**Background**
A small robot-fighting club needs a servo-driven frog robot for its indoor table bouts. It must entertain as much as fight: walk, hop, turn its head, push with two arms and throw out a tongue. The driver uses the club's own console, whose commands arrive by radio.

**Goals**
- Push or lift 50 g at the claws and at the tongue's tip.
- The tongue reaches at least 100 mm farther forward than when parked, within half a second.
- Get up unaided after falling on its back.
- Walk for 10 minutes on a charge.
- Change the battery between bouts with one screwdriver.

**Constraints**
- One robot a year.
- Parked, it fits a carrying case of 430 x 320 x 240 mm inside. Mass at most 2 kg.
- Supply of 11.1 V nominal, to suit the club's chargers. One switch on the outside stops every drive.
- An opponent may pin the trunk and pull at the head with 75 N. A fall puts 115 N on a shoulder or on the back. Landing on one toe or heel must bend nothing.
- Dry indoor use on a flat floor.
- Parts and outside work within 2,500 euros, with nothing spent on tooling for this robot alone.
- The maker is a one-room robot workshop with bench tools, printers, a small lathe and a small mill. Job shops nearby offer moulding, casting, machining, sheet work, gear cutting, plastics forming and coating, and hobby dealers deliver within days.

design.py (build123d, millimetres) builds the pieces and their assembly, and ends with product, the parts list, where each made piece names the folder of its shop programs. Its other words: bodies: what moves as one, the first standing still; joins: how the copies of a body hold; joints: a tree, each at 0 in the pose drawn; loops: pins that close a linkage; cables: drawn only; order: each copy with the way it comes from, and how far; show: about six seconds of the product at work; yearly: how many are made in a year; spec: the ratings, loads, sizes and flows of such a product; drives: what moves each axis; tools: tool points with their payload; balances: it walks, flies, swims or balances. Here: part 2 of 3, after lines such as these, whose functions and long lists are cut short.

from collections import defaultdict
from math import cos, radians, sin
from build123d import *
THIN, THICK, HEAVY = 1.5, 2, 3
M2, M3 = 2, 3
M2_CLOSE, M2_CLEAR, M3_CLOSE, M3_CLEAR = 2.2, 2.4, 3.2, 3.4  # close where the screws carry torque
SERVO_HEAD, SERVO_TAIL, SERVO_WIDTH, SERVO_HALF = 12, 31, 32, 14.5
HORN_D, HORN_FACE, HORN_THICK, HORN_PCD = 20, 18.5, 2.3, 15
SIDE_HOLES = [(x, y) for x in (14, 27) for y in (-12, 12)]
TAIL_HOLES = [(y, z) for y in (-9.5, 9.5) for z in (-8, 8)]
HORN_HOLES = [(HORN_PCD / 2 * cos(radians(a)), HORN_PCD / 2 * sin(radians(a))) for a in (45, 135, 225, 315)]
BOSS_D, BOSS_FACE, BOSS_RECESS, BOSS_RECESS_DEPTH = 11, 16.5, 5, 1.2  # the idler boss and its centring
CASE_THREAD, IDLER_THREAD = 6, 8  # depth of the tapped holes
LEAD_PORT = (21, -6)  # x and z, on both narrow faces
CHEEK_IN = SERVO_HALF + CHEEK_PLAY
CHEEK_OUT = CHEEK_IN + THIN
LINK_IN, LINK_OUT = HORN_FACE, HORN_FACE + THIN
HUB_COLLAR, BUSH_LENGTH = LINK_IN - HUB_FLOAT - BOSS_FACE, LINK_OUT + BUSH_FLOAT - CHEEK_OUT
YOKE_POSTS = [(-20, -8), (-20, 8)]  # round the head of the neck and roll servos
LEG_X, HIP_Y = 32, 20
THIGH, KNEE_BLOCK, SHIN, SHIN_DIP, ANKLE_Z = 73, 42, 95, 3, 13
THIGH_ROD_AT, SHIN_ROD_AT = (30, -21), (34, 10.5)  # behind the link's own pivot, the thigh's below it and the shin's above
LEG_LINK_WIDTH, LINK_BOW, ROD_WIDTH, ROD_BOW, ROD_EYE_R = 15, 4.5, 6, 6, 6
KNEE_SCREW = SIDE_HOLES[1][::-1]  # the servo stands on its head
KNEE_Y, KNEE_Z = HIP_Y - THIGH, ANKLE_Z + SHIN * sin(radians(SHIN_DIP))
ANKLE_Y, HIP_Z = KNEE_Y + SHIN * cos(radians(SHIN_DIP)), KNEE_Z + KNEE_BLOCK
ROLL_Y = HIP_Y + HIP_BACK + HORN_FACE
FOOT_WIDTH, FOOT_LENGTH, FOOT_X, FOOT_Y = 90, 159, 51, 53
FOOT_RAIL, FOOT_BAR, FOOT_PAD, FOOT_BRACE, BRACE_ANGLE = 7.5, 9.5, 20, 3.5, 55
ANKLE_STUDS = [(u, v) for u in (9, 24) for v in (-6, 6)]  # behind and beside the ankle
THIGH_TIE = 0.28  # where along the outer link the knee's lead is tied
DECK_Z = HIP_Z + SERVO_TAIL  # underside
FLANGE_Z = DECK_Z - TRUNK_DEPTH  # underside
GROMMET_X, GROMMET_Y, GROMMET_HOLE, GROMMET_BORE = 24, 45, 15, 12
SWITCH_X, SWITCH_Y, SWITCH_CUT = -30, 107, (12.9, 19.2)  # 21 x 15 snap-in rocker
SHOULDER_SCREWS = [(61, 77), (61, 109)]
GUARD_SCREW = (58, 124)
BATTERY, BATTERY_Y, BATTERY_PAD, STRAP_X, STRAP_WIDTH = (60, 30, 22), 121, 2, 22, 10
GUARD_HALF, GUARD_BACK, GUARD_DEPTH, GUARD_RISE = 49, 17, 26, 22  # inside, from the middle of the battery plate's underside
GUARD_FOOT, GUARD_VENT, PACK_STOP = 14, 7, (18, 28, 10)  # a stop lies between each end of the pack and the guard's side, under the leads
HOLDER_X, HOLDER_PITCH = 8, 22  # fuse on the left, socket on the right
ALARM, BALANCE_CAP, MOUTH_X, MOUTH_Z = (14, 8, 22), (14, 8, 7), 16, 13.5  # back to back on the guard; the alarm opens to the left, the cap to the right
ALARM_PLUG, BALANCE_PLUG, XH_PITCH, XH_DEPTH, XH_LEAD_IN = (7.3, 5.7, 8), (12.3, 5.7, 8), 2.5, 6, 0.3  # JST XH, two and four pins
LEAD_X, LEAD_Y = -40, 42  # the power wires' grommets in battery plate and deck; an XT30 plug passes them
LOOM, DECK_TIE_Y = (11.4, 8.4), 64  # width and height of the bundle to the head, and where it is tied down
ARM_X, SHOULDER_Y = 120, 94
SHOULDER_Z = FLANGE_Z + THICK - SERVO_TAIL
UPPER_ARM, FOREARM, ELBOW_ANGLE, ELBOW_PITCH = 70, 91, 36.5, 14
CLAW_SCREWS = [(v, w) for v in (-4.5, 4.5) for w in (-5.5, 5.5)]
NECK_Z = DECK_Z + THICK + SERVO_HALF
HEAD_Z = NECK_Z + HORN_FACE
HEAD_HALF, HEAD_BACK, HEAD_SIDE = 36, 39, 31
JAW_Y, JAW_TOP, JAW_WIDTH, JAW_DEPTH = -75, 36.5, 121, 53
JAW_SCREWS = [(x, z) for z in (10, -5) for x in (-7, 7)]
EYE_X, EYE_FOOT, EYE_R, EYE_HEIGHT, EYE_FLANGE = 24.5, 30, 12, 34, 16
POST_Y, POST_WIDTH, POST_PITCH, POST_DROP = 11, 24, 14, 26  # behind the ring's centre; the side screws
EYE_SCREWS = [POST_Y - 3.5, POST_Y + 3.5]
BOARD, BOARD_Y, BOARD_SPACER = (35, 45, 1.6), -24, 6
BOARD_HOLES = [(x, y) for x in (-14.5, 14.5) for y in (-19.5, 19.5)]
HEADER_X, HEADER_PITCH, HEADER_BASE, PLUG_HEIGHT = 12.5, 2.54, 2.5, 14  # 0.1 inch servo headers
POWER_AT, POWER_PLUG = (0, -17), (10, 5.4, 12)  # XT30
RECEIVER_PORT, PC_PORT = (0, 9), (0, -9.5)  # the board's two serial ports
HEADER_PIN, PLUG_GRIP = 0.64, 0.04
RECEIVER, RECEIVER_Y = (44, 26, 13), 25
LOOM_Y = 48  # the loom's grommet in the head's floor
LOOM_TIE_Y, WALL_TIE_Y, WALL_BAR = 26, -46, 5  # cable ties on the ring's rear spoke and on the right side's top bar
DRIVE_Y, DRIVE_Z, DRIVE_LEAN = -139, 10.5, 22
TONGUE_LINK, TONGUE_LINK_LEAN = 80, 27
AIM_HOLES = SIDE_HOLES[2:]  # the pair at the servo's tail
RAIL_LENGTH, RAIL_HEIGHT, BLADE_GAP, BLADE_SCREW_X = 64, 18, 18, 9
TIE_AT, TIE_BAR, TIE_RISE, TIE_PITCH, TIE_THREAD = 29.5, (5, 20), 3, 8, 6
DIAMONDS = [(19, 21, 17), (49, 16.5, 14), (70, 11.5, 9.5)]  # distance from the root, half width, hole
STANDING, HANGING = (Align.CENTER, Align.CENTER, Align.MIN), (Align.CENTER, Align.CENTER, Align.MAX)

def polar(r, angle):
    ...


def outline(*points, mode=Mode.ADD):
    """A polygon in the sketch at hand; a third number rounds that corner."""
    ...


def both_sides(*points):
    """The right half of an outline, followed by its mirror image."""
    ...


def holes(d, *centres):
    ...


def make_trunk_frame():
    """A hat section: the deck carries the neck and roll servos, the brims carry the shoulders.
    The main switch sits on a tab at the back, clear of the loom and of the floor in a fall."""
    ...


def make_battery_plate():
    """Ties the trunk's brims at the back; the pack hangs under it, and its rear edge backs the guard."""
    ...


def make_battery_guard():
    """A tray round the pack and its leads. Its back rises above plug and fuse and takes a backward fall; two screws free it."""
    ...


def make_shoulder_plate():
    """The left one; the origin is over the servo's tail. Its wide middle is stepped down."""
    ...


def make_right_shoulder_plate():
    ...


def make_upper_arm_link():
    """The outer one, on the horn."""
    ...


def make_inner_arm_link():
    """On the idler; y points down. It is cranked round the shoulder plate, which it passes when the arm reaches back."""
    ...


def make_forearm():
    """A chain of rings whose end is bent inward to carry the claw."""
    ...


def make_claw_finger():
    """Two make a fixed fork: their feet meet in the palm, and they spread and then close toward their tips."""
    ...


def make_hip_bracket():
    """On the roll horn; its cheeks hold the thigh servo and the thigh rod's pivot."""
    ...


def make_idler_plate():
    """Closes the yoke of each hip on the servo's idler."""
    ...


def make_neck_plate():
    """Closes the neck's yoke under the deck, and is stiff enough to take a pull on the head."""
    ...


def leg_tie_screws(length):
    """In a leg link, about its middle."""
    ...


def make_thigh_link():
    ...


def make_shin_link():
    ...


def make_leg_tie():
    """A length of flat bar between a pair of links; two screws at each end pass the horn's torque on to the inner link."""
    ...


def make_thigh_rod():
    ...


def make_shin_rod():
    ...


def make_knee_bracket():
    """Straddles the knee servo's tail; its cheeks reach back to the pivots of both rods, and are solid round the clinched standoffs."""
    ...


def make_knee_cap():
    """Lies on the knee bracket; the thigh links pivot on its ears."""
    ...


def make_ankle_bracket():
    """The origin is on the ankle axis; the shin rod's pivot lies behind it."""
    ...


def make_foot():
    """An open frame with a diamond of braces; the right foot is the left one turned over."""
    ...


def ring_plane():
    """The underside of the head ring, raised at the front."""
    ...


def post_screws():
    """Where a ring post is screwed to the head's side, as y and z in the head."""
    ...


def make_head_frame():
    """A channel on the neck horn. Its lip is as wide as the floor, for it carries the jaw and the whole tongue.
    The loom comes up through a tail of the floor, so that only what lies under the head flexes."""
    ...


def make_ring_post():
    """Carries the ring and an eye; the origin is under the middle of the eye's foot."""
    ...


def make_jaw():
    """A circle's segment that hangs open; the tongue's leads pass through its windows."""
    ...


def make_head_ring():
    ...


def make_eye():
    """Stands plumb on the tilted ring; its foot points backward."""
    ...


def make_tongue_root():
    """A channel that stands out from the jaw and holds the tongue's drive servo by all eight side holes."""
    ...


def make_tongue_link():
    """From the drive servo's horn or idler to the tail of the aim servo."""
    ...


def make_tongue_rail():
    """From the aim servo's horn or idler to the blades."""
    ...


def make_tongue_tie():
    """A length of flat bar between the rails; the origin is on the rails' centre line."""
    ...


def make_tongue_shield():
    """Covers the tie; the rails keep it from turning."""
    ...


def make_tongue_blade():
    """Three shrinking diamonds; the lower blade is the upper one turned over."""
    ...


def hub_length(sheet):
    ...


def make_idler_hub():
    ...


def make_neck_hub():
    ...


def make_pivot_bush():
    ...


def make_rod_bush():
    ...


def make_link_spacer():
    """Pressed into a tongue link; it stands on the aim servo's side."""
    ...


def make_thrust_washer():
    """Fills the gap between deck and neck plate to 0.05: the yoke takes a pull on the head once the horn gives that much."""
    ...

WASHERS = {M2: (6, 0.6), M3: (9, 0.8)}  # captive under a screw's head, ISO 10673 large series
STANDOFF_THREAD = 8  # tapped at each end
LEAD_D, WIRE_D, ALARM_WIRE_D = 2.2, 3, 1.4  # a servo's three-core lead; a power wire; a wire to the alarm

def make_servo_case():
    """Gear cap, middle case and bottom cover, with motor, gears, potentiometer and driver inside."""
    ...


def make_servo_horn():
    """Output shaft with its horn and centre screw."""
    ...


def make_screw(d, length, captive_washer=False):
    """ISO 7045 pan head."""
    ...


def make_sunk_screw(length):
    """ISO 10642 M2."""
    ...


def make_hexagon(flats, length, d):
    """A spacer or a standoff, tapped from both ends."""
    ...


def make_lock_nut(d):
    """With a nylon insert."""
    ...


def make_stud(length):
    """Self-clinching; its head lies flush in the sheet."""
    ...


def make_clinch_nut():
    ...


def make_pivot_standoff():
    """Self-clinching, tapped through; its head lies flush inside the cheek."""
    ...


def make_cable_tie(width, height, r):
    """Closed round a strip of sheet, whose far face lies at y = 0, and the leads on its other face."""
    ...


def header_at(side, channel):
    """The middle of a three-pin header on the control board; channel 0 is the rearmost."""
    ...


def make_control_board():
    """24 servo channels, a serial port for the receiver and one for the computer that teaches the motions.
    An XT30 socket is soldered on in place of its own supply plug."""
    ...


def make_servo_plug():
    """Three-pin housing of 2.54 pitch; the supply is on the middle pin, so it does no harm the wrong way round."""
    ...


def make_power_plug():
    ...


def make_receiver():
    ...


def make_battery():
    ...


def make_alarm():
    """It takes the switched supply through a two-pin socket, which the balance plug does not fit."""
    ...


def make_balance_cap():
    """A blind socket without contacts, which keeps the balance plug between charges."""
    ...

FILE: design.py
def make_xh_plug(width, thickness, length):
    with BuildPart() as plug:
        Box(width + PLUG_GRIP, thickness + PLUG_GRIP, length, align=STANDING)
        chamfer(plug.edges().filter_by(Axis.Z).group_by(Axis.Y)[0], 0.8)
    return plug.part


def make_battery_pad():
    with BuildPart() as pad:
        Box(*BATTERY[:2], BATTERY_PAD, align=HANGING)
    return pad.part


def make_pack_stop():
    with BuildPart() as stop:
        Box(*PACK_STOP, align=STANDING)
        chamfer(stop.edges().filter_by(Axis.Y).group_by(Axis.Z)[0], THIN)
    return stop.part


def make_strap():
    """Closed round the battery, its pad and its plate."""
    stack = BATTERY[2] + BATTERY_PAD + THICK
    with BuildPart() as strap:
        with BuildSketch(Plane.YZ), Locations((0, THICK - stack / 2)):
            RectangleRounded(BATTERY[1] + 2, stack + 2, 1)
            Rectangle(BATTERY[1], stack, mode=Mode.SUBTRACT)
        extrude(amount=STRAP_WIDTH / 2, both=True)
    return strap.part


def holder_base():
    """The foot that fuse holder and battery socket share."""
    with BuildSketch() as base:
        SlotCenterToCenter(HOLDER_PITCH, 7, rotation=90)
        holes(M2_CLEAR, (0, -HOLDER_PITCH / 2), (0, HOLDER_PITCH / 2))
    extrude(base.sketch, amount=2)


def make_fuse_holder():
    with BuildPart() as holder:
        holder_base()
        Box(9, 16, 10, align=STANDING)
        Box(3.8, 11, 15, align=STANDING)  # the mini blade fuse
    return holder.part


def make_battery_socket():
    with BuildPart() as socket:
        holder_base()
        Box(POWER_PLUG[1] + 3, POWER_PLUG[0] + 4, 10, align=STANDING)
        with Locations((0, 0, 4)):
            Box(*POWER_PLUG, rotation=(0, 0, 90), align=STANDING, mode=Mode.SUBTRACT)
    return socket.part


def make_switch():
    with BuildPart() as switch:
        Box(21, 15, 2, align=STANDING)
        Box(19, 12.7, 11, align=HANGING)
        with BuildSketch(Plane.XZ):
            outline((-8, 2), (8, 2), (8, 5), (0, 3.2), (-8, 2.8))
            outline(*both_sides((10.1, -THICK), (9.5, -8)))  # the barbs
        extrude(amount=5, both=True)
        with GridLocations(7, 0, 2, 1):
            Box(0.8, 4.8, 17, align=HANGING)
    return switch.part


def make_grommet():
    with BuildPart() as grommet:
        with Locations((0, 0, -1.5), (0, 0, THICK)):
            Cylinder(GROMMET_HOLE / 2 + 1.5, 1.5, align=STANDING)
        Cylinder(GROMMET_HOLE / 2, THICK, align=STANDING)
        Hole(GROMMET_BORE / 2)
    return grommet.part


# ================================================================ where everything goes, in the order of assembly
SIDES = {"left": 1, "right": -1}
UP, DOWN, FRONT, BACK = (0, 0, 1), (0, 0, -1), (0, -1, 0), (0, 1, 0)
PLACES, BODIES, JOINS = defaultdict(list), defaultdict(list, {"left foot": []}), []
DRIVEN_BY = {}


def frame(origin, x_dir=(1, 0, 0), z_dir=UP):
    return Plane(origin, x_dir, z_dir).location


def side_view(x, y, z, angle=0):
    """A frame whose z runs across the robot and whose x points `angle` above straight back."""
    return frame((x, y, z), (0, *polar(1, angle)), (1, 0, 0))


def face(place, side, depth=0, at=(0, 0)):
    """The point `at` of a frame, `depth` out on one of its two sides and looking outward."""
    return place * Pos(*at, side * depth) * Rot(0 if side > 0 else 180, 0, 0)


def flat(place, side, sheet=THIN):
    """A flat link or rod on that side of a servo."""
    return place * Pos(0, 0, LINK_OUT - sheet if side > 0 else -LINK_OUT)


def outward(place, sign=1):
    return [round(sign * v, 4) for v in Plane(place).z_dir]


def copy(name, body, place):
    PLACES[name].append(place)
    BODIES[body].append(f"{name}-{len(PLACES[name])}")
    return BODIES[body][-1]


class Bench:
    """The steps of one group; a copy comes along its own z unless a way is given."""

    def __init__(self, name=None):
        self.name, self.steps = name, []

    def put(self, name, body, *places, way=None, travel=60):
        copies = [copy(name, body, place) for place in places]
        self.steps.append({"put": copies, "from": way or outward(places[0]), "travel": travel})
        return copies

    def screws(self, size, body, *places):
        self.put(f"Screw {size}", body, *places, travel=20)

    def mount(self, group, way, travel=120):
        self.steps += [{"group": group.name, "steps": group.steps}, {"put": ["@" + group.name], "from": way, "travel": travel}]

    def servo(self, joint, kind, body, case, moves, horn, way=UP):
        DRIVEN_BY[joint] = [copy(f"{kind} servo case", body, case), copy(f"{kind} servo horn", moves, horn)]
        self.steps.append({"put": DRIVEN_BY[joint], "from": way, "travel": 80})

    def horn_screws(self, body, horn, grip=THIN):
        self.screws("M2x4" if grip == THIN else "M2x5", body, *[horn * Pos(x, y, HORN_FACE + grip) for x, y in HORN_HOLES])

    def tail_screws(self, body, case, grip):
        self.screws("M2x6" if grip <= THICK else "M2x8", body, *[case * Pos(SERVO_TAIL + grip, y, z) * Rot(0, 90, 0) for y, z in TAIL_HOLES])

    def side_screws(self, body, case, points=SIDE_HOLES):
        """Through each cheek of a bracket."""
        for side in (1, -1):
            self.screws("M2x6", body, *[face(case, side, CHEEK_OUT, at) for at in points])

    def press(self, name, body, sheet, *places, sign=-1, travel=20):
        JOINS.extend([part, sheet, "press"] for part in self.put(name, body, *places, way=outward(places[0], sign), travel=travel))

    def bracket(self, name, body, place, pivots, way):
        """A leg's bracket; a standoff is first clinched into it at each pivot, given as a frame, a side and a point."""
        group = Bench(f"{body} {name.lower()} group")
        sheet, = group.put(name, body, place)
        for axis, side, at in pivots:
            group.press("Pivot standoff", body, sheet, face(axis, side, CHEEK_IN, at), travel=8)
        self.mount(group, way, travel=60)

    def tie(self, name, body, place, held):
        tie = copy(name, body, place)
        self.steps.append({"put": [tie], "in_place": "tied"})
        JOINS.extend([tie, piece, "tie"] for piece in held)

    def hub(self, body, case, name="Idler hub"):
        self.put(name, body, face(case, -1, BOSS_FACE), travel=10)

    def hub_screw(self, body, case, sheet=THIN):
        self.put("Hub screw", body, face(case, -1, BOSS_FACE + hub_length(sheet)), travel=20)

    def pivot_screw(self, body, seat):
        """Clamps a bush to a cheek."""
        self.put("Pivot screw", body, seat * Pos(0, 0, BUSH_LENGTH), travel=20)

    def close_yoke(self, body, fixed, case, plate="Idler plate", sheet=THIN):
        self.put(plate, body, face(case, -1, LINK_IN))
        self.screws("M3x6" if sheet == THIN else "M3x8", body, *[face(case, -1, LINK_IN + sheet, at) for at in YOKE_POSTS])
        self.hub_screw(fixed, case, sheet)

    def parallelogram(self, piece, s, start, case, link, length, end, group, rod, rod_side, rod_at):
        """A driven pair of links from the body `start` to the body `end`, and the rod beside it. Gives the outer link."""
        (body, axis), inward = link, (-s, 0, 0)
        outer, = self.put(f"{piece} link", body, flat(axis, s), way=(s, 0, 0))
        self.horn_screws(body, face(axis, s))
        self.put("Leg tie", body, axis * Pos(length / 2, -LINK_BOW), way=inward)
        self.screws("M3x6", body, *[face(axis, s, LINK_OUT, at) for at in leg_tie_screws(length)])
        seats = {k: face(axis, k, CHEEK_OUT, (length, 0)) for k in (s, -s)}
        group.put("Pivot bush", end, seats[s])
        self.mount(group, inward)
        self.pivot_screw(end, seats[s])
        self.put("Pivot bush", end, seats[-s])
        self.hub(start, case)
        self.put(f"{piece} link", body, flat(axis, -s), way=inward)
        self.screws("M3x6", body, *[face(axis, -s, LINK_OUT, at) for at in leg_tie_screws(length)])
        self.pivot_screw(end, seats[-s])
        self.hub_screw(start, case)
        rod_axis = Pos(0, *rod_at) * axis
        ends = [(on, face(rod_axis, rod_side, CHEEK_OUT, (x, 0))) for on, x in ((start, 0), (end, length))]
        for on, seat in ends:
            self.put("Rod bush", on, seat)
        self.put(f"{piece} rod", rod, flat(rod_axis, rod_side, HEAVY), way=(rod_side, 0, 0))
        for on, seat in ends:
            self.pivot_screw(on, seat)
        return outer


def roll_servo(s):
    return frame((s * LEG_X, ROLL_Y, HIP_Z), UP, FRONT)


def thigh_servo(s):
    return face(side_view(s * LEG_X, HIP_Y, HIP_Z), s)


def knee_servo(s):
    return face(side_view(s * LEG_X, KNEE_Y, KNEE_Z, 90), s)


def shoulder_servo(s):
    return face(side_view(s * ARM_X, SHOULDER_Y, SHOULDER_Z, 90), s)


NECK_SERVO = frame((0, 0, NECK_Z), BACK)
HEAD = Pos(0, 0, HEAD_Z)
RING = HEAD * ring_plane().location
BOARD_PLACE = HEAD * Pos(0, BOARD_Y, THICK + BOARD_SPACER)
BATTERY_PLACE = Pos(0, BATTERY_Y, FLANGE_Z - THICK)
ALARM_PLACE = BATTERY_PLACE * frame((MOUTH_X, GUARD_BACK - ALARM[1] / 2, MOUTH_Z), UP, (1, 0, 0))
CAP_PLACE = BATTERY_PLACE * frame((-MOUTH_X, GUARD_BACK - BALANCE_CAP[1] / 2, MOUTH_Z), DOWN, (-1, 0, 0))
ALARM_PLUG_PLACE, BALANCE_PLACE = (socket * Pos(0, 0, -XH_DEPTH) for socket in (ALARM_PLACE, CAP_PLACE))
DRIVE_SERVO = side_view(0, DRIVE_Y, HEAD_Z + DRIVE_Z, DRIVE_LEAN - 90)
TONGUE_ARM = side_view(0, DRIVE_Y, HEAD_Z + DRIVE_Z, TONGUE_LINK_LEAN - 90)
AIM_SERVO = TONGUE_ARM * Pos(TONGUE_LINK, 0) * Rot(0, 0, 180)
TONGUE = side_view(*AIM_SERVO.position, 180)


def forearm_frame(s):
    return side_view(s * ARM_X, SHOULDER_Y - UPPER_ARM, SHOULDER_Z, 180 - ELBOW_ANGLE)


def thigh_tie(s):
    """On the outer thigh link: y points outward and z along the link, toward the hip."""
    line = Edge.make_three_point_arc((0, 0), (THIGH / 2, -LINK_BOW), (THIGH, 0))
    along, out = -(line % THIGH_TIE), Vector(0, 0, s)
    return side_view(s * LEG_X, HIP_Y, HIP_Z, 180) * frame(line @ THIGH_TIE + out * LINK_IN, out.cross(along), along)


def build_leg(side, s):
    hip, thigh, knee, shin, foot = (f"{side} {link}" for link in ("hip", "thigh", "knee", "shin", "foot"))
    hip_axis, knee_axis = side_view(s * LEG_X, HIP_Y, HIP_Z), side_view(s * LEG_X, KNEE_Y, KNEE_Z)
    thigh_axis, shin_axis = hip_axis * Rot(0, 0, 180), knee_axis * Rot(0, 0, -SHIN_DIP)
    ankle_axis, roll = side_view(s * LEG_X, ANKLE_Y, ANKLE_Z), roll_servo(s)

    block = Bench(f"{side} knee block")
    block.servo(f"{side} knee", "Strong", knee, knee_servo(s), shin, face(shin_axis, s))
    block.bracket("Knee bracket", knee, knee_axis, [(knee_axis, s, SHIN_ROD_AT), (knee_axis * Pos(0, KNEE_BLOCK), -s, THIGH_ROD_AT)], UP)
    block.side_screws(knee, knee_axis, [KNEE_SCREW])
    block.bracket("Knee cap", knee, frame((s * LEG_X, KNEE_Y, KNEE_Z + SERVO_TAIL + THIN), BACK), [(knee_axis, k, (0, KNEE_BLOCK)) for k in (1, -1)], UP)
    block.tail_screws(knee, knee_servo(s), 2 * THIN)

    sole, studs = Bench(f"{side} sole"), [Pos(s * LEG_X + v, ANKLE_Y + u) for u, v in ANKLE_STUDS]
    plate, = sole.put("Foot", foot, Pos(s * FOOT_X, FOOT_Y, THICK / 2) * Rot(0, 0 if s > 0 else 180, 0) * Pos(0, 0, -THICK / 2), way=UP)
    sole.press("Stud M3x8", foot, plate, *studs)
    sole.bracket("Ankle bracket", foot, ankle_axis, [(ankle_axis, s, (0, 0)), (ankle_axis, -s, (0, 0)), (ankle_axis, s, SHIN_ROD_AT)], UP)
    sole.put("Lock nut M3", foot, *[stud * Pos(0, 0, THICK + THIN) for stud in studs], travel=20)

    leg = Bench(f"{side} leg")
    leg.servo(f"{side} hip roll", "Strong", "trunk", roll, hip, roll)
    leg.bracket("Hip bracket", hip, hip_axis, [(hip_axis, -s, THIGH_ROD_AT)], FRONT)
    leg.horn_screws(hip, roll)
    leg.put("Standoff 37", hip, *[roll * Pos(*at, -LINK_IN) for at in YOKE_POSTS], way=DOWN)
    leg.screws("M3x6", hip, *[face(roll, 1, LINK_OUT, at) for at in YOKE_POSTS])
    leg.hub("trunk", roll)
    leg.close_yoke(hip, "trunk", roll)
    leg.servo(f"{side} thigh", "Strong", hip, thigh_servo(s), thigh, face(thigh_axis, s), way=FRONT)
    leg.side_screws(hip, thigh_servo(s))
    outer = leg.parallelogram("Thigh", s, hip, thigh_servo(s), (thigh, thigh_axis), THIGH, knee, block, f"{thigh} rod", -s, THIGH_ROD_AT)
    leg.parallelogram("Shin", s, knee, knee_servo(s), (shin, shin_axis), SHIN, foot, sole, f"{shin} rod", s, SHIN_ROD_AT)
    leg.tie("Thigh tie", thigh, thigh_tie(s), [outer])
    return leg


def build_arm(side, s):
    body, case = f"{side} arm", shoulder_servo(s)
    upper, fore = side_view(s * ARM_X, SHOULDER_Y, SHOULDER_Z, 180), forearm_frame(s)
    elbow = [(k * ELBOW_PITCH / 2, 0) for k in (1, -1)]
    palm = fore * Pos(FOREARM, 0) * frame((0, 0, 0), BACK, (1, 0, 0))

    hand = Bench(f"{side} hand")
    hand.put("Forearm", body, face(fore, 1, LINK_IN - THIN))
    for turn in (0, 180):
        hand.put("Claw finger", body, palm * Rot(0, 0, turn))
    for k in (1, -1):
        if k < 0:
            hand.put("Forearm", body, face(fore, k, LINK_IN - THIN))
        hand.screws("M2x8", body, *[palm * Pos(v, w, THICK) for v, w in CLAW_SCREWS if w * k > 0])
        hand.put("Lock nut M2", body, *[face(palm, -1, THIN, (v, w)) for v, w in CLAW_SCREWS if w * k > 0])
    hand.put("Standoff 34", body, *[fore * Pos(*at, THIN - LINK_IN) for at in elbow], way=DOWN)

    arm = Bench(f"{side} arm group")
    arm.servo(f"{side} shoulder", "Strong", "trunk", case, body, face(upper, s))
    top = Pos(s * ARM_X, SHOULDER_Y, FLANGE_Z + THICK + HEAVY)
    arm.put("Shoulder plate" if s > 0 else "Right shoulder plate", "trunk", top * Pos(0, 0, -HEAVY))
    arm.put("Sunk screw M2x8", "trunk", *[top * Pos(z, y) for y, z in TAIL_HOLES], travel=20)
    arm.put("Upper arm link", body, flat(upper, s), way=(s, 0, 0))
    arm.horn_screws(body, face(upper, s))
    arm.mount(hand, FRONT)
    arm.screws("M3x8", body, *[face(fore, s, LINK_OUT, at) for at in elbow])
    arm.hub("trunk", case)
    arm.put("Inner arm link", body, flat(upper, -s), way=(-s, 0, 0), travel=10)
    arm.screws("M3x8", body, *[face(fore, -s, LINK_OUT, at) for at in elbow])
    arm.hub_screw("trunk", case)
    return arm


def tongue_link(bench, side):
    group = Bench(f"tongue link group {'left' if side > 0 else 'right'}")
    link, = group.put("Tongue link", "tongue link", face(TONGUE_ARM, side, LINK_IN))
    group.press("Link spacer", "tongue link", link, *[face(AIM_SERVO, side, SERVO_HALF, at) for at in AIM_HOLES])
    bench.mount(group, (side, 0, 0), travel=60)
    bench.put("Spacer screw", "tongue link", *[face(AIM_SERVO, side, LINK_OUT, at) for at in AIM_HOLES], travel=20)


def build_tongue():
    ahead = frame((0, 0, 0), UP, (1, 0, 0))
    shield, tip = TONGUE * Pos(TIE_AT + TIE_BAR[0] / 2, 0) * ahead, TONGUE * Pos(RAIL_LENGTH, 0) * ahead
    tie_screws = [(TIE_AT, k * TIE_PITCH / 2) for k in (1, -1)]
    tongue = Bench("tongue group")
    tongue.servo("tongue aim", "Light", "tongue link", AIM_SERVO, "tongue", TONGUE)
    tongue.put("Tongue rail", "tongue", face(TONGUE, 1, LINK_IN))
    tongue.horn_screws("tongue", TONGUE)

    tie = Bench("tie group")
    tie.put("Tongue tie", "tongue", face(TONGUE, -1, 0, (TIE_AT, 0)))
    tie.put("Tongue shield", "tongue", shield)
    tie.put("Black screw M3x6", "tongue", shield * Pos(0, 0, THIN))
    tongue.mount(tie, (-1, 0, 0))
    tongue.screws("M2x6", "tongue", *[face(TONGUE, 1, LINK_OUT, at) for at in tie_screws])
    tongue.hub("tongue link", AIM_SERVO)
    tongue.put("Tongue rail", "tongue", face(TONGUE, -1, LINK_IN))
    tongue.screws("M2x6", "tongue", *[face(TONGUE, -1, LINK_OUT, at) for at in tie_screws])
    tongue.hub_screw("tongue link", AIM_SERVO)
    root = Vector(tip.position)
    tongue.put("Tongue blade", "tongue", frame(root + Vector(0, 0, BLADE_GAP / 2), (1, 0, 0), DOWN), way=FRONT)
    tongue.put("Tongue blade", "tongue", frame(root + Vector(0, -THIN, -BLADE_GAP / 2), (-1, 0, 0), UP), way=FRONT)
    tongue.put("Black screw M3x10", "tongue", *[tip * Pos(k * BLADE_SCREW_X, 0, 2 * THIN) for k in (1, -1)])
    tongue.put("Lock nut M3", "tongue", *[face(tip, -1, THIN, (k * BLADE_SCREW_X, 0)) for k in (1, -1)], travel=10)

    tongue_link(tongue, 1)
    return tongue


def build_head():
    jaw = HEAD * frame((0, JAW_Y, 0), (1, 0, 0), FRONT)
    head = Bench("head group")
    frame_copy, = head.put("Head frame", "head", HEAD)
    head.put("Grommet", "head", HEAD * Pos(0, LOOM_Y))
    head.put("Jaw", "head", jaw * Pos(0, JAW_TOP))
    head.put("Tongue root", "head", HEAD, way=FRONT)
    for size, lip, points in (("M3x10", THICK, JAW_SCREWS[:2]), ("M3x8", 0, JAW_SCREWS[2:])):
        head.screws(size, "head", *[face(jaw, 1, 2 * THIN, at) for at in points])
        head.put("Lock nut M3", "head", *[face(jaw, -1, lip, at) for at in points], travel=10)
    spacers = [(x, BOARD_Y + y) for x, y in BOARD_HOLES]
    head.put("Board spacer", "head", *[face(HEAD, 1, THICK, at) for at in spacers])
    head.screws("M2x5", "head", *[face(HEAD, -1, 0, at) for at in spacers])
    JOINS.append([*head.put("Receiver", "head", HEAD * Pos(0, RECEIVER_Y, THICK)), frame_copy, "glue"])  # double-sided tape
    return head


CHANNELS = {"left shoulder": (-1, 1), "left hip roll": (-1, 2), "left thigh": (-1, 3), "left knee": (-1, 4), "tongue aim": (-1, 8), "tongue drive": (-1, 11),
            "right shoulder": (1, 1), "right hip roll": (1, 2), "right thigh": (1, 3), "right knee": (1, 4), "neck": (1, 6)}
PORTS = {**{joint: header_at(*channel) for joint, channel in CHANNELS.items()}, "receiver": RECEIVER_PORT}


def build_crown():
    eye_screws = [(s * EYE_X, y) for s in (1, -1) for y in EYE_SCREWS]
    crown = Bench("crown group")
    crown.put("Head ring", "head", RING)
    crown.put("Eye", "head", *[RING * Pos(s * EYE_X, 0, THIN) for s in (1, -1)])
    crown.screws("M2x10", "head", *[face(RING, 1, THIN + THICK, at) for at in eye_screws])
    crown.put("Ring post", "head", *[RING * Pos(s * EYE_X, POST_Y, -THIN) * Rot(0, 0, 90 - 90 * s) for s in (1, -1)], way=outward(RING, -1))
    crown.put("Lock nut M2", "head", *[face(RING, -1, THIN, at) for at in eye_screws], travel=10)
    return crown


def build_robot():
    robot = Bench()
    frame_copy, = robot.put("Trunk frame", "trunk", Pos(0, 0, DECK_Z))
    robot.servo("neck", "Light", "trunk", NECK_SERVO, "head", NECK_SERVO)
    robot.screws("M2x6", "trunk", *[face(NECK_SERVO, -1, SERVO_HALF + THICK, at) for at in SIDE_HOLES])
    JOINS.append([*robot.put("Main switch", "trunk", frame((SWITCH_X, SWITCH_Y, DECK_Z + THICK), BACK)), frame_copy, "snap"])
    robot.put("Grommet", "trunk", *[Pos(s * GROMMET_X, GROMMET_Y, DECK_Z) for s in (1, -1)], Pos(0, LEAD_Y, DECK_Z))

    robot.mount(build_head(), UP)
    robot.horn_screws("head", NECK_SERVO, THICK)
    robot.put("Standoff 37", "head", *[NECK_SERVO * Pos(*at, -LINK_IN) for at in YOKE_POSTS], way=DOWN)
    robot.screws("M3x6", "head", *[face(NECK_SERVO, 1, HORN_FACE + THICK, at) for at in YOKE_POSTS])
    robot.hub("trunk", NECK_SERVO, "Neck hub")
    robot.put("Thrust washer", "trunk", face(NECK_SERVO, -1, BOSS_FACE))
    robot.close_yoke("head", "trunk", NECK_SERVO, "Neck plate", HEAVY)

    tray = Bench("battery tray")
    plate, = tray.put("Battery plate", "trunk", BATTERY_PLACE)
    tray.put("Grommet", "trunk", BATTERY_PLACE * Pos(LEAD_X, 0))
    tray.put("Fuse holder", "trunk", BATTERY_PLACE * Pos(HOLDER_X, 0, THICK))
    socket, = tray.put("Battery socket", "trunk", BATTERY_PLACE * Pos(-HOLDER_X, 0, THICK))
    tray.screws("M2x4", "trunk", *[BATTERY_PLACE * Pos(x, k * HOLDER_PITCH / 2, 2 * THICK) for x in (-HOLDER_X, HOLDER_X) for k in (1, -1)])
    JOINS.append([*tray.put("Battery pad", "trunk", BATTERY_PLACE, way=DOWN), plate, "glue"])
    robot.mount(tray, BACK, travel=60)
    for side, s in SIDES.items():
        front, rear = (Pos(s * x, y, FLANGE_Z) for x, y in SHOULDER_SCREWS)
        robot.mount(build_arm(side, s), UP)
        robot.screws("M3x6", "trunk", face(front, -1))
        robot.screws("M3x8", "trunk", face(rear, -1, THICK))

    for side, s in SIDES.items():
        robot.mount(build_leg(side, s), DOWN)
        robot.tail_screws("trunk", roll_servo(s), THICK)

    robot.servo("tongue drive", "Strong", "head", DRIVE_SERVO, "tongue link", TONGUE_ARM, way=FRONT)
    robot.side_screws("head", DRIVE_SERVO)
    robot.mount(build_tongue(), (1, 0, 0), travel=60)
    robot.horn_screws("tongue link", TONGUE_ARM)
    robot.hub("head", DRIVE_SERVO)
    tongue_link(robot, -1)
    robot.hub_screw("head", DRIVE_SERVO)

    board, = robot.put("Control board", "head", BOARD_PLACE)
    robot.screws("M2x4", "head", *[BOARD_PLACE * Pos(*at, BOARD[2]) for at in BOARD_HOLES])
    for at in PORTS.values():  # every plug is pushed on by hand and held by its contacts' springs
        JOINS.append([*robot.put("Servo plug", "head", BOARD_PLACE * Pos(*at, BOARD[2] + HEADER_BASE)), board, "press"])
    JOINS.append([*robot.put("Power plug", "head", BOARD_PLACE * Pos(*POWER_AT, BOARD[2] + 2)), board, "press"])

    robot.mount(build_crown(), UP)
    for s in SIDES.values():
        robot.screws("M2x8", "head", *[face(side_view(0, y, HEAD_Z + z), s, HEAD_HALF + THIN) for y, z in post_screws()])
        robot.put("Lock nut M2", "head", *[face(side_view(0, y, HEAD_Z + z), -s, THICK - HEAD_HALF) for y, z in post_screws()], travel=5)
    robot.tie("Loom tie", "head", RING * frame((0, LOOM_TIE_Y, THIN), (1, 0, 0), BACK), ["Head ring-1"])
    robot.tie("Loom tie", "trunk", frame((0, DECK_TIE_Y, DECK_Z), (1, 0, 0), FRONT), [frame_copy])
    robot.tie("Wall tie", "head", HEAD * frame((-HEAD_HALF, WALL_TIE_Y, HEAD_SIDE - WALL_BAR / 2), UP, BACK), ["Head frame-1"])

    battery, = robot.put("Battery", "trunk", BATTERY_PLACE * Pos(0, 0, -BATTERY_PAD), way=BACK)
    for s in SIDES.values():  # the straps close with hook and loop
        robot.tie("Battery strap", "trunk", BATTERY_PLACE * Pos(s * STRAP_X, 0), [battery, plate])

    cover, feet = Bench("guard group"), [Pos(s * GUARD_SCREW[0], GUARD_SCREW[1], FLANGE_Z) for s in SIDES.values()]
    guard, = cover.put("Battery guard", "trunk", BATTERY_PLACE)
    cover.press("Clinch nut M3", "trunk", guard, *[face(foot, -1, THICK + THIN) for foot in feet], sign=1)
    stops = [BATTERY_PLACE * Pos(s * (GUARD_HALF - PACK_STOP[0] / 2), 0, -GUARD_DEPTH) for s in SIDES.values()]
    JOINS.extend([stop, guard, "glue"] for stop in cover.put("Pack stop", "trunk", *stops))
    robot.mount(cover, BACK, travel=60)
    robot.screws("M3x8", "trunk", *[face(foot, 1, THICK) for foot in feet])
    alarm, = robot.put("Voltage alarm", "trunk", ALARM_PLACE, way=UP)
    cap, = robot.put("Balance cap", "trunk", CAP_PLACE, way=UP)
    JOINS.extend([taped, guard, "glue"] for taped in (alarm, cap))  # double-sided tape
    JOINS.append([*robot.put("Alarm plug", "trunk", ALARM_PLUG_PLACE, travel=10), alarm, "press"])
    JOINS.append([*robot.put("Balance plug", "trunk", BALANCE_PLACE, travel=10), cap, "press"])
    JOINS.append([*robot.put("Power plug", "trunk", BATTERY_PLACE * Pos(-HOLDER_X, 0, THICK + 4) * Rot(0, 0, 90)), socket, "press"])
    return robot.steps


ORDER = build_robot()


# ================================================================ leads
# Supply: one rail, 11.1 V from the 3S pack (25 A): battery plug, socket, 15 A fuse, 25 A main switch, control board, on 1.3 mm2 wire.
#   The pack is balance-charged to 4.0 V a cell, which is the 12 V that servos and board allow. It has no protection of its own:
#   an alarm (0.02 A) sounds when the rail falls to 10.2 V. Its two wires (0.33 mm2) come from the main switch's output lug and the
#   socket's minus. The balance lead serves only the charger, and is parked in a blind cap.
#   The main switch is the stop: it cuts the alarm, the board and with it every drive, and leaves no load on the pack.
# Logic: 5 V, 0.1 A, made on the board for itself and its serial ports.
# Drives: each servo holds its own bridge driver and potentiometer, and has one three-core lead (ground, 11.1 V, signal; 0.33 mm2)
#   to the header that CHANNELS gives it. Stalled, a strong servo takes 2.4 A and a light one 0.8 A: 23 A in all, which the fuse
#   passes for a hop but not for good. None has a brake.
# Input: the radio receiver (5 V, 0.05 A) has a three-core lead to the board's receiver port. The computer's port is empty in a bout.
# Cable ties keep the pull of neck, tongue and knees off the plugs. The leads are sleeved where they pass a sheet's edge


def cable(d, colour, *runs):
    """A cable that rounds the corners of a path; each run is a body and the corners that move with it, or None where it hangs free."""
    corners = [(body, Vector(point)) for body, *points in runs for point in points]
    through = []
    for i, ((body, a), (next_body, b)) in enumerate(zip(corners, corners[1:])):
        on, at = (body, a) if i == 0 else (next_body, b) if i == len(corners) - 2 else (body, (a + b) / 2)
        if on:
            through.append([on, [round(v, 2) for v in at], [round(v, 3) for v in (b - a).normalized()]])
    return {"d": d, "finish": f"{colour} rubber", "through": through}


def port(case, way, clear=10):
    """The start of a servo's lead, at the port that looks most nearly along `way`."""
    ports = [[(case * Pos(LEAD_PORT[0], k * (SERVO_WIDTH / 2 + out), LEAD_PORT[1])).position for out in (-1, clear)] for k in (1, -1)]
    return max(ports, key=lambda p: (p[1] - p[0]).dot(Vector(way)))


def plug(joint, rise=9):
    """The end of a lead, down into its plug on the board."""
    top = (BOARD_PLACE * Pos(*PORTS[joint], BOARD[2] + HEADER_BASE + PLUG_HEIGHT)).position
    return top + Vector(0, 0, rise), top


def strand(s, seat):
    """Where a strand of a loom lies in its grommet, which has six seats."""
    u, v = polar(3.4, 60 * seat)
    return s * (GROMMET_X + u), GROMMET_Y + v


LOOM_Z = DECK_Z + THICK + LOOM[1] / 2
LOOM_ON_TRUNK = [(0, DECK_TIE_Y - 12, LOOM_Z), (0, DECK_TIE_Y + 12, LOOM_Z), (0, 104, LOOM_Z + 3), (34, 104, LOOM_Z + 9), (34, 76, LOOM_Z + 14)]
LOOM_ON_HEAD = [(3, 72, HEAD_Z - 14), (0, LOOM_Y, HEAD_Z - 13), (0, LOOM_Y - 0.5, HEAD_Z + 15), (0, LOOM_Y - 2, HEAD_Z + 34),
                *[(RING * Pos(0, LOOM_TIE_Y + k * 8, -LOOM[1] / 2)).position for k in (1, -1)]]

def loom(across, up, lead_in=0):
    """One strand of the bundle that is tied down on the deck, lies in a slack loop under the head's floor, rises through that floor
    and is tied again under the ring. The loop is 135 long, where a quarter turn of the neck either way needs 120; it meets no edge."""
    path = [Vector(corner) for corner in LOOM_ON_TRUNK + LOOM_ON_HEAD]
    path[0] += Vector(FRONT) * lead_in
    runs = [(b - a).normalized() for a, b in zip(path, path[1:])]
    sides = [run.cross(Vector(UP)).normalized() for run in runs]
    tops = [side.cross(run) for side, run in zip(sides, runs)]

    def mitred(ways):
        return [(a + b) / (1 + a.dot(b)) for a, b in zip([ways[0], *ways], [*ways, ways[-1]])]

    strand_path = [corner + side * across + top * up for corner, side, top in zip(path, mitred(sides), mitred(tops))]
    free = len(LOOM_ON_TRUNK) - 1
    return ("trunk", *strand_path[:free]), (None, strand_path[free]), ("head", *strand_path[free + 1:])


def side_leads(side, s):
    def mirrored(*points):
        return [(s * x, y, z) for x, y, z in points]

    def home(joint, seat, below, in_loom, rise):
        (x, y), lean, above = strand(s, seat), s * 0.35, 11
        return ("trunk", (x + lean * below, y, DECK_Z - below), (x - lean * above, y, DECK_Z + above)), *loom(s * in_loom[0], in_loom[1]), ("head", *plug(f"{side} {joint}", rise))

    knee_loop = {"left": [(4, -77, 39), (4, -100, 27), (29, -95, 24), (52, -81, 24), (62, -57, 36)],
                 "right": [(12, -84, 46), (22, -92, 62), (44, -80, 70), (60, -56, 68)]}[side]
    tied = [(thigh_tie(s) * Pos(0, THIN + LEAD_D / 2, z)).position for z in (-3.5, 5)]
    return [cable(LEAD_D, "black", ("trunk", *port(roll_servo(s), (-s, 0, 0), 9), *mirrored((8, 62, 81))), *home("hip roll", 2, 9, (3.3, -2.4), 12)),
            cable(LEAD_D, "black", (f"{side} hip", *port(thigh_servo(s), UP, 4)), *home("thigh", 1, 4, (4.3, 0), 15)),
            cable(LEAD_D, "black", (f"{side} knee", *port(knee_servo(s), FRONT, 9), *mirrored(*knee_loop)), (f"{side} thigh", *mirrored((65, -26, 62)), *tied),
                  (f"{side} hip", *mirrored((68, 18, 68), (64, 10, 88), (40, 10, 82))), *home("knee", 5, 10, (3.3, 2.4), 18)),
            cable(LEAD_D, "black", ("trunk", *port(shoulder_servo(s), BACK, 12), *mirrored((95, 124, 40), (93, 102, 20), (96, 78, 9), (68, 76, 18), (65, 54, 46), (60, 30, 74), (56, 13, 86), (38, 18, 86))),
                  *home("shoulder", 4, 8, (1.15, -3), 10))]


def power_wires():
    plate, switch, lug, pair = FLANGE_Z, DECK_Z + THICK - 17, FLANGE_Z + 6, WIRE_D / 2 + 0.1
    board = (BOARD_PLACE * Pos(*POWER_AT, BOARD[2] + 2 + POWER_PLUG[2])).position
    low, pack_end, exit_z = switch - 9, -BATTERY[0] / 2, plate - 14
    minus = (-HOLDER_X, BATTERY_Y - 7, lug - 0.5)

    def from_alarm(s):
        """Out of one pin of the alarm's plug and round the fuse, with slack to pull the plug."""
        pin = (ALARM_PLUG_PLACE * Pos(s * XH_PITCH / 2, 0, ALARM_PLUG[2])).position
        return pin, pin + Vector(14, 0, 0), (pin.X + 14, SWITCH_Y, switch + 2 + s)

    def to_board(s):
        top = board + Vector(-s * 2.5, 0, 0)
        return ("trunk", (s * pair, LEAD_Y + 8, low), (s * pair, LEAD_Y - 7, low + 5), (s * pair, LEAD_Y - 7, DECK_Z - 4)), *loom(s * pair, 0, lead_in=5.5), ("head", top + Vector(0, 0, 22), top)

    pack = [cable(WIRE_D, colour, ("trunk", (pack_end, y, exit_z), (LEAD_X, y, exit_z), (LEAD_X, y, plate + 6), (LEAD_X, y, plate + 14),
                                   (-30, y, plate + 28), (-HOLDER_X, y, plate + 28), (-HOLDER_X, y, plate + 4 + POWER_PLUG[2])))
            for colour, y in (("red", BATTERY_Y - 2 * pair + 1), ("black", BATTERY_Y + 1))]
    balance = (BALANCE_PLACE * Pos(0, 0, BALANCE_PLUG[2])).position
    return [*pack,
            cable(LEAD_D, "white", ("trunk", (pack_end, BATTERY_Y + 4, exit_z), (LEAD_X, BATTERY_Y + 4, exit_z), (LEAD_X, BATTERY_Y + 4, plate + 7),
                                    balance + Vector(-14, 0, 0), balance)),
            cable(WIRE_D, "red", ("trunk", (4.2 - HOLDER_X, BATTERY_Y, lug), (0, BATTERY_Y, lug), (HOLDER_X - 4.5, BATTERY_Y, lug))),
            cable(WIRE_D, "red", ("trunk", (HOLDER_X, BATTERY_Y - 8, lug + 2), (2, 101, low), (SWITCH_X + 10, SWITCH_Y + 2, low + 1), (SWITCH_X, SWITCH_Y + 3.5, switch))),
            cable(WIRE_D, "red", ("trunk", (SWITCH_X, SWITCH_Y - 3.5, switch), (SWITCH_X + 9, SWITCH_Y - 5, low + 1), (pair, 94, low + 1)), *to_board(1)),
            cable(WIRE_D, "black", ("trunk", minus, (-HOLDER_X, 95, lug - 1), (-pair, 74, low)), *to_board(-1)),
            cable(ALARM_WIRE_D, "red", ("trunk", *from_alarm(1), (SWITCH_X + 14, SWITCH_Y - 3.5, switch + 3), (SWITCH_X, SWITCH_Y - 3.5, switch + 3))),
            cable(ALARM_WIRE_D, "black", ("trunk", *from_alarm(-1), (-HOLDER_X, SWITCH_Y, switch + 1), minus))]


WALL_TIED = [(THICK + LEAD_D / 2 - HEAD_HALF, WALL_TIE_Y + k * 6, HEAD_Z + HEAD_SIDE - WALL_BAR / 2) for k in (-1, 1)]
CABLES = [
    *[lead for side, s in SIDES.items() for lead in side_leads(side, s)],
    cable(LEAD_D, "black", ("trunk", *port(NECK_SERVO, (-1, 0, 0), 12), (-25, 43, DECK_Z + 17)), *loom(0, 3), ("head", *plug("neck", 22))),
    cable(LEAD_D, "black", ("head", *port(DRIVE_SERVO, BACK), (-3, -85, HEAD_Z + 5), (-3, -85, HEAD_Z + 23), (-6, -66, HEAD_Z + 23), (-9, -56, HEAD_Z + 37), *plug("tongue drive", 11))),
    cable(LEAD_D, "black", ("tongue link", *port(AIM_SERVO, BACK), (-24, -84, 101), (-38, -103, 109)),
          ("head", (-52, -119, 111), (-68, -100, 105), (-52, -85, 117), (-33, -92, 138), (-28, -80, HEAD_Z + 20), (-30, -66, HEAD_Z + 23), *WALL_TIED,
           (-29, -29, HEAD_Z + 39), *plug("tongue aim", 12))),
    cable(LEAD_D, "black", ("head", (8, RECEIVER_Y - RECEIVER[1] / 2, HEAD_Z + 9), (8, 3, HEAD_Z + 9), (3, 4, HEAD_Z + 36), *plug("receiver", 10))),
    *power_wires()]


def placed(name, piece):
    return [place * piece for place in PLACES[name]]


if __name__ == "__main__":
    servo_case, servo_horn = make_servo_case(), make_servo_horn()
    assembly = Compound(children=[
        *placed("Trunk frame", make_trunk_frame()),  # Trunk frame
        *placed("Battery plate", make_battery_plate()),  # Battery plate
        *placed("Battery guard", make_battery_guard()),  # Battery guard
        *placed("Shoulder plate", make_shoulder_plate()),  # Shoulder plate
        *placed("Right shoulder plate", make_right_shoulder_plate()),  # Right shoulder plate
        *placed("Upper arm link", make_upper_arm_link()),  # Upper arm link
        *placed("Inner arm link", make_inner_arm_link()),  # Inner arm link
        *placed("Forearm", make_forearm()),  # Forearm
        *placed("Claw finger", make_claw_finger()),  # Claw finger
        *placed("Hip bracket", make_hip_bracket()),  # Hip bracket
        *placed("Idler plate", make_idler_plate()),  # Idler plate
        *placed("Neck plate", make_neck_plate()),  # Neck plate
        *placed("Thigh link", make_thigh_link()),  # Thigh link
        *placed("Leg tie", make_leg_tie()),  # Leg tie
        *placed("Thigh rod", make_thigh_rod()),  # Thigh rod
        *placed("Knee bracket", make_knee_bracket()),  # Knee bracket
        *placed("Knee cap", make_knee_cap()),  # Knee cap
        *placed("Shin link", make_shin_link()),  # Shin link
        *placed("Shin rod", make_shin_rod()),  # Shin rod
        *placed("Ankle bracket", make_ankle_bracket()),  # Ankle bracket
        *placed("Foot", make_foot()),  # Foot
        *placed("Head frame", make_head_frame()),  # Head frame
        *placed("Ring post", make_ring_post()),  # Ring post
        *placed("Jaw", make_jaw()),  # Jaw
        *placed("Head ring", make_head_ring()),  # Head ring
        *placed("Eye", make_eye()),  # Eye
        *placed("Tongue root", make_tongue_root()),  # Tongue root
        *placed("Tongue link", make_tongue_link()),  # Tongue link
        *placed("Tongue rail", make_tongue_rail()),  # Tongue rail
        *placed("Tongue tie", make_tongue_tie()),  # Tongue tie
        *placed("Tongue shield", make_tongue_shield()),  # Tongue shield
        *placed("Tongue blade", make_tongue_blade()),  # Tongue blade
        *placed("Idler hub", make_idler_hub()),  # Idler hub
        *placed("Neck hub", make_neck_hub()),  # Neck hub
        *placed("Pivot bush", make_pivot_bush()),  # Pivot bush
        *placed("Rod bush", make_rod_bush()),  # Rod bush
        *placed("Link spacer", make_link_spacer()),  # Link spacer
        *placed("Thrust washer", make_thrust_washer()),  # Thrust washer
        *placed("Strong servo case", servo_case),  # Strong servo case
        *placed("Strong servo horn", servo_horn),  # Strong servo horn
        *placed("Light servo case", servo_case),  # Light servo case
        *placed("Light servo horn", servo_horn),  # Light servo horn
        *placed("Control board", make_control_board()),  # Control board
        *placed("Servo plug", make_servo_plug()),  # Servo plug
        *placed("Power plug", make_power_plug()),  # Power plug
        *placed("Receiver", make_receiver()),  # Receiver
        *placed("Battery", make_battery()),  # Battery
        *placed("Voltage alarm", make_alarm()),  # Voltage alarm
        *placed("Alarm plug", make_xh_plug(*ALARM_PLUG)),  # Alarm plug
        *placed("Balance cap", make_balance_cap()),  # Balance cap
        *placed("Balance plug", make_xh_plug(*BALANCE_PLUG)),  # Balance plug
        *placed("Battery pad", make_battery_pad()),  # Battery pad
        *placed("Pack stop", make_pack_stop()),  # Pack stop
        *placed("Battery strap", make_strap()),  # Battery strap
        *placed("Battery socket", make_battery_socket()),  # Battery socket
        *placed("Fuse holder", make_fuse_holder()),  # Fuse holder
        *placed("Main switch", make_switch()),  # Main switch
        *placed("Grommet", make_grommet()),  # Grommet
        *placed("Loom tie", make_cable_tie(LOOM[0], THICK + LOOM[1], 3)),  # Loom tie
        *placed("Wall tie", make_cable_tie(WALL_BAR, THICK + LEAD_D, 1)),  # Wall tie
        *placed("Thigh tie", make_cable_tie(LEG_LINK_WIDTH + 0.1, THIN + LEAD_D, 2)),  # Thigh tie
        *placed("Board spacer", make_hexagon(4, BOARD_SPACER, M2)),  # Board spacer
        *placed("Standoff 34", make_hexagon(5.5, 34, M3)),  # Standoff 34
        *placed("Standoff 37", make_hexagon(5.5, 37, M3)),  # Standoff 37
        *placed("Screw M2x4", make_screw(M2, 4)),  # Screw M2x4
        *placed("Screw M2x5", make_screw(M2, 5)),  # Screw M2x5
        *placed("Screw M2x6", make_screw(M2, 6)),  # Screw M2x6
        *placed("Screw M2x8", make_screw(M2, 8)),  # Screw M2x8
        *placed("Screw M2x10", make_screw(M2, 10)),  # Screw M2x10
        *placed("Screw M3x6", make_screw(M3, 6)),  # Screw M3x6
        *placed("Screw M3x8", make_screw(M3, 8)),  # Screw M3x8
        *placed("Screw M3x10", make_screw(M3, 10)),  # Screw M3x10
        *placed("Black screw M3x6", make_screw(M3, 6)),  # Black screw M3x6
        *placed("Black screw M3x10", make_screw(M3, 10)),  # Black screw M3x10
        *placed("Sunk screw M2x8", make_sunk_screw(8)),  # Sunk screw M2x8
        *placed("Pivot screw", make_screw(M3, 6, captive_washer=True)),  # Pivot screw
        *placed("Hub screw", make_screw(M3, 12, captive_washer=True)),  # Hub screw
        *placed("Spacer screw", make_screw(M2, 10, captive_washer=True)),  # Spacer screw
        *placed("Pivot standoff", make_pivot_standoff()),  # Pivot standoff
        *placed("Clinch nut M3", make_clinch_nut()),  # Clinch nut M3
        *placed("Stud M3x8", make_stud(8)),  # Stud M3x8
        *placed("Lock nut M2", make_lock_nut(M2)),  # Lock nut M2
        *placed("Lock nut M3", make_lock_nut(M3)),  # Lock nut M3
    ])


# ================================================================ the product
PURPLE, GREEN, RED, BLACK = (f"{colour} anodised aluminium" for colour in ("#8e2a66", "#8fb84a", "#d8323a", "#202020"))
STRONG = "Kondo KRS-4014HV robot servo, 9 to 12 V, 4.0 N m, metal gears, ball bearing, potentiometer"
LIGHT = "Kondo KRS-4024S HV robot servo, 9 to 12 V, 1.0 N m, resin gears, potentiometer"


def made(colour, *names, material="aluminium 5052-H32"):
    return {name: {"folder": name.lower().replace(" ", "_"), "material": material, "finish": colour} for name in names}


def tapped(d, start, end):
    return {"male": False, "d": d, "pitch": {M2: 0.4, M3: 0.5}[d], "from": start, "to": end}


def servo(kind, name, grams):
    case = [tapped(M2, (x, y, s * SERVO_HALF), (x, y, s * (SERVO_HALF - CASE_THREAD))) for x, y in SIDE_HOLES for s in (1, -1)]
    case += [tapped(M2, (SERVO_TAIL, y, z), (SERVO_TAIL - CASE_THREAD, y, z)) for y, z in TAIL_HOLES]
    case += [tapped(M3, (0, 0, BOSS_RECESS_DEPTH - BOSS_FACE), (0, 0, IDLER_THREAD - BOSS_FACE))]
    horn = [tapped(M2, (x, y, HORN_FACE), (x, y, HORN_FACE - HORN_THICK)) for x, y in HORN_HOLES]
    return {f"{kind} servo case": {"bought": name, "finish": "black plastic", "material": "PA6-GF30", "grams": grams - 3, "threads": case},
            f"{kind} servo horn": {"bought": name, "finish": BLACK, "material": "aluminium 6061-T6", "grams": 3, "threads": horn}}


def standoff(length):
    return {"bought": f"aluminium hexagon standoff M3 x {length}, 5.5 across flats, female at both ends", "material": "aluminium 6061-T6", "finish": BLACK,
            "threads": [tapped(M3, (0, 0, 0), (0, 0, STANDOFF_THREAD)), tapped(M3, (0, 0, length), (0, 0, length - STANDOFF_THREAD))]}


def washer_screw(d, length):
    return {"bought": f"pan head screw M{d} x {length} with large captive washer (ISO 10644)", "finish": "zinc steel", "material": "bolt steel 23MnB4",
            "threads": [{**tapped(d, (0, 0, 0), (0, 0, WASHERS[d][1] - length)), "male": True}]}


def hinge(name, on, moves, place, axis, limits=None, after=None):
    return {"name": name, "type": "hinge", "on": on, "moves": moves, "at": tuple(place.position), "axis": axis,
            **({"range": limits} if limits else {}), **({"after": after} if after else {})}


def from_the_floor(joint):
    """The same hinge seen from its other link: the frog stands on its left foot, so that leg carries the trunk."""
    return {**joint, "on": joint["moves"], "moves": joint["on"], "axis": tuple(-v for v in joint["axis"])}


def leg_joints(side, s):
    hip, thigh, knee, shin, foot = (f"{side} {link}" for link in ("hip", "thigh", "knee", "shin", "foot"))
    x, across, other = s * LEG_X, (1, 0, 0), "right" if side == "left" else "left"
    chain = [hinge(f"{side} hip roll", "trunk", hip, roll_servo(s), (0, -s, 0), [-30, 30], after={**legs(60, 60), f"{other} hip roll": 30}),
             hinge(f"{side} thigh", hip, thigh, thigh_servo(s), across, [-15, 125], after={f"{side} knee": 30}),
             hinge(f"{side} knee pivot", thigh, knee, Pos(x, KNEE_Y, HIP_Z), across),
             hinge(f"{side} knee", knee, shin, knee_servo(s), (-1, 0, 0), [0, 140]),
             hinge(f"{side} ankle pivot", shin, foot, Pos(x, ANKLE_Y, ANKLE_Z), across)]
    return [*(map(from_the_floor, reversed(chain)) if side == "left" else chain),
            hinge(f"{side} thigh rod pivot", hip, f"{thigh} rod", Pos(0, *THIGH_ROD_AT) * Pos(x - s * LINK_IN, HIP_Y, HIP_Z), across),
            hinge(f"{side} shin rod pivot", knee, f"{shin} rod", Pos(0, *SHIN_ROD_AT) * Pos(x + s * LINK_IN, KNEE_Y, KNEE_Z), across),
            hinge(f"{side} shoulder", "trunk", f"{side} arm", shoulder_servo(s), (-1, 0, 0), [-145, 115])]  # at 115 the claws push the frog off its back onto its feet


def leg_loops(side, s):
    return [{"between": [f"{side} thigh rod", f"{side} knee"], "at": (s * (LEG_X - LINK_IN), KNEE_Y + THIGH_ROD_AT[0], HIP_Z + THIGH_ROD_AT[1]), "axis": (1, 0, 0)},
            {"between": [f"{side} shin rod", f"{side} foot"], "at": (s * (LEG_X + LINK_IN), ANKLE_Y + SHIN_ROD_AT[0], ANKLE_Z + SHIN_ROD_AT[1]), "axis": (1, 0, 0)}]


def drive(joint, by):
    """The servos are sold by their stall torque and idle speed; the rating is taken as half the stall torque"""
    rated, peak, speed = (2.0, 4.0, 315) if by[0].startswith("Strong") else (0.5, 1.0, 350)
    return {"joint": joint, "by": by, "rated": rated, "peak": peak, "speed": speed, "brake": False}


def legs(thigh, knee):
    return {f"{side} {joint}": angle for side in SIDES for joint, angle in (("thigh", thigh), ("knee", knee))}


def rolls(left, right):
    return {"left hip roll": left, "right hip roll": right}


def tongue(drive_angle, aim):
    return {"tongue drive": drive_angle, "tongue aim": aim}


def arms(left, right):
    return {"left shoulder": left, "right shoulder": right}


LOADS = [
    # An opponent who pins the trunk pulls at the head with five times the frog's weight: a load on the neck's yoke, and none on the legs
    {"on": "Head frame-1", "newtons": 75, "way": UP, "at": (0, 0, HEAD_Z)},
    # A hop lands on one heel or toe, until the knee gives way
    *[{"on": "Foot-2", "newtons": 42, "way": UP, "at": (-LEG_X, FOOT_Y + k * (FOOT_LENGTH - FOOT_BAR) / 2, 0)} for k in (1, -1)],
    # A fall on a shoulder and on the back, and a blow on the tongue until its aim servo gives way
    {"on": "Upper arm link-1", "newtons": 115, "way": (-1, 0, 0), "at": (ARM_X + LINK_OUT, SHOULDER_Y, SHOULDER_Z)},
    {"on": "Battery guard-1", "newtons": 115, "way": FRONT, "at": (0, BATTERY_Y + GUARD_BACK + THIN, FLANGE_Z - THICK - GUARD_DEPTH)},
    {"on": "Tongue blade-1", "newtons": 7, "way": DOWN, "at": tuple((TONGUE * Pos(RAIL_LENGTH + DIAMONDS[-1][0], -BLADE_GAP / 2)).position)}]


product = {
    "name": "Gadget ., servo-driven frog robot",
    "yearly": 1,
    "pieces": {
        **made(PURPLE, "Trunk frame", "Battery plate", "Battery guard", "Claw finger", "Hip bracket", "Knee cap", "Head frame", "Ring post"),
        **made(PURPLE, "Idler plate", "Neck plate", "Thigh link", "Thigh rod", "Shin link", "Shin rod", "Jaw", "Head ring", "Tongue link", material="aluminium 7075-T6"),
        **made(GREEN, "Forearm", "Eye"),
        **made(GREEN, "Knee bracket", material="aluminium 6061-T6"),  # bent in the T4 temper, then aged to T6
        **made(GREEN, "Shoulder plate", "Right shoulder plate", "Upper arm link", "Inner arm link", material="aluminium 7075-T6"),
        **made(GREEN, "Tongue tie", material="aluminium 6061-T6"),
        **made(RED, "Ankle bracket", "Tongue root", "Tongue rail", "Tongue shield", "Tongue blade"),
        **made(RED, "Foot", material="aluminium 6061-T6"),
        **made(BLACK, "Leg tie", material="aluminium 6061-T6"),
        **made("black plastic", "Thrust washer", material="acetal (POM)"),
        **made("brass", "Idler hub", "Neck hub", "Pivot bush", "Rod bush", "Link spacer", material="brass C360"),
        **servo("Strong", STRONG, 65),
        **servo("Light", LIGHT, 52),
        "Control board": {"bought": "Kondo RCB-3HV servo control board, 9 to 12 V, 24 channels", "finish": "#16504a plastic", "material": "FR4", "grams": 12},
        "Servo plug": {"bought": "three-pin servo plug, 2.54 pitch, 3 A", "finish": "#e6d8b8 plastic", "material": "PA6", "grams": 0.4},
        "Power plug": {"bought": "XT30 keyed power plug, 15 A, 30 A peak", "finish": "#d9a441 plastic", "material": "PA6", "grams": 1},
        "Receiver": {"bought": "2.4 GHz radio receiver with a logic-level serial output, 5 V 0.05 A", "finish": "white plastic", "material": "ABS", "grams": 14},
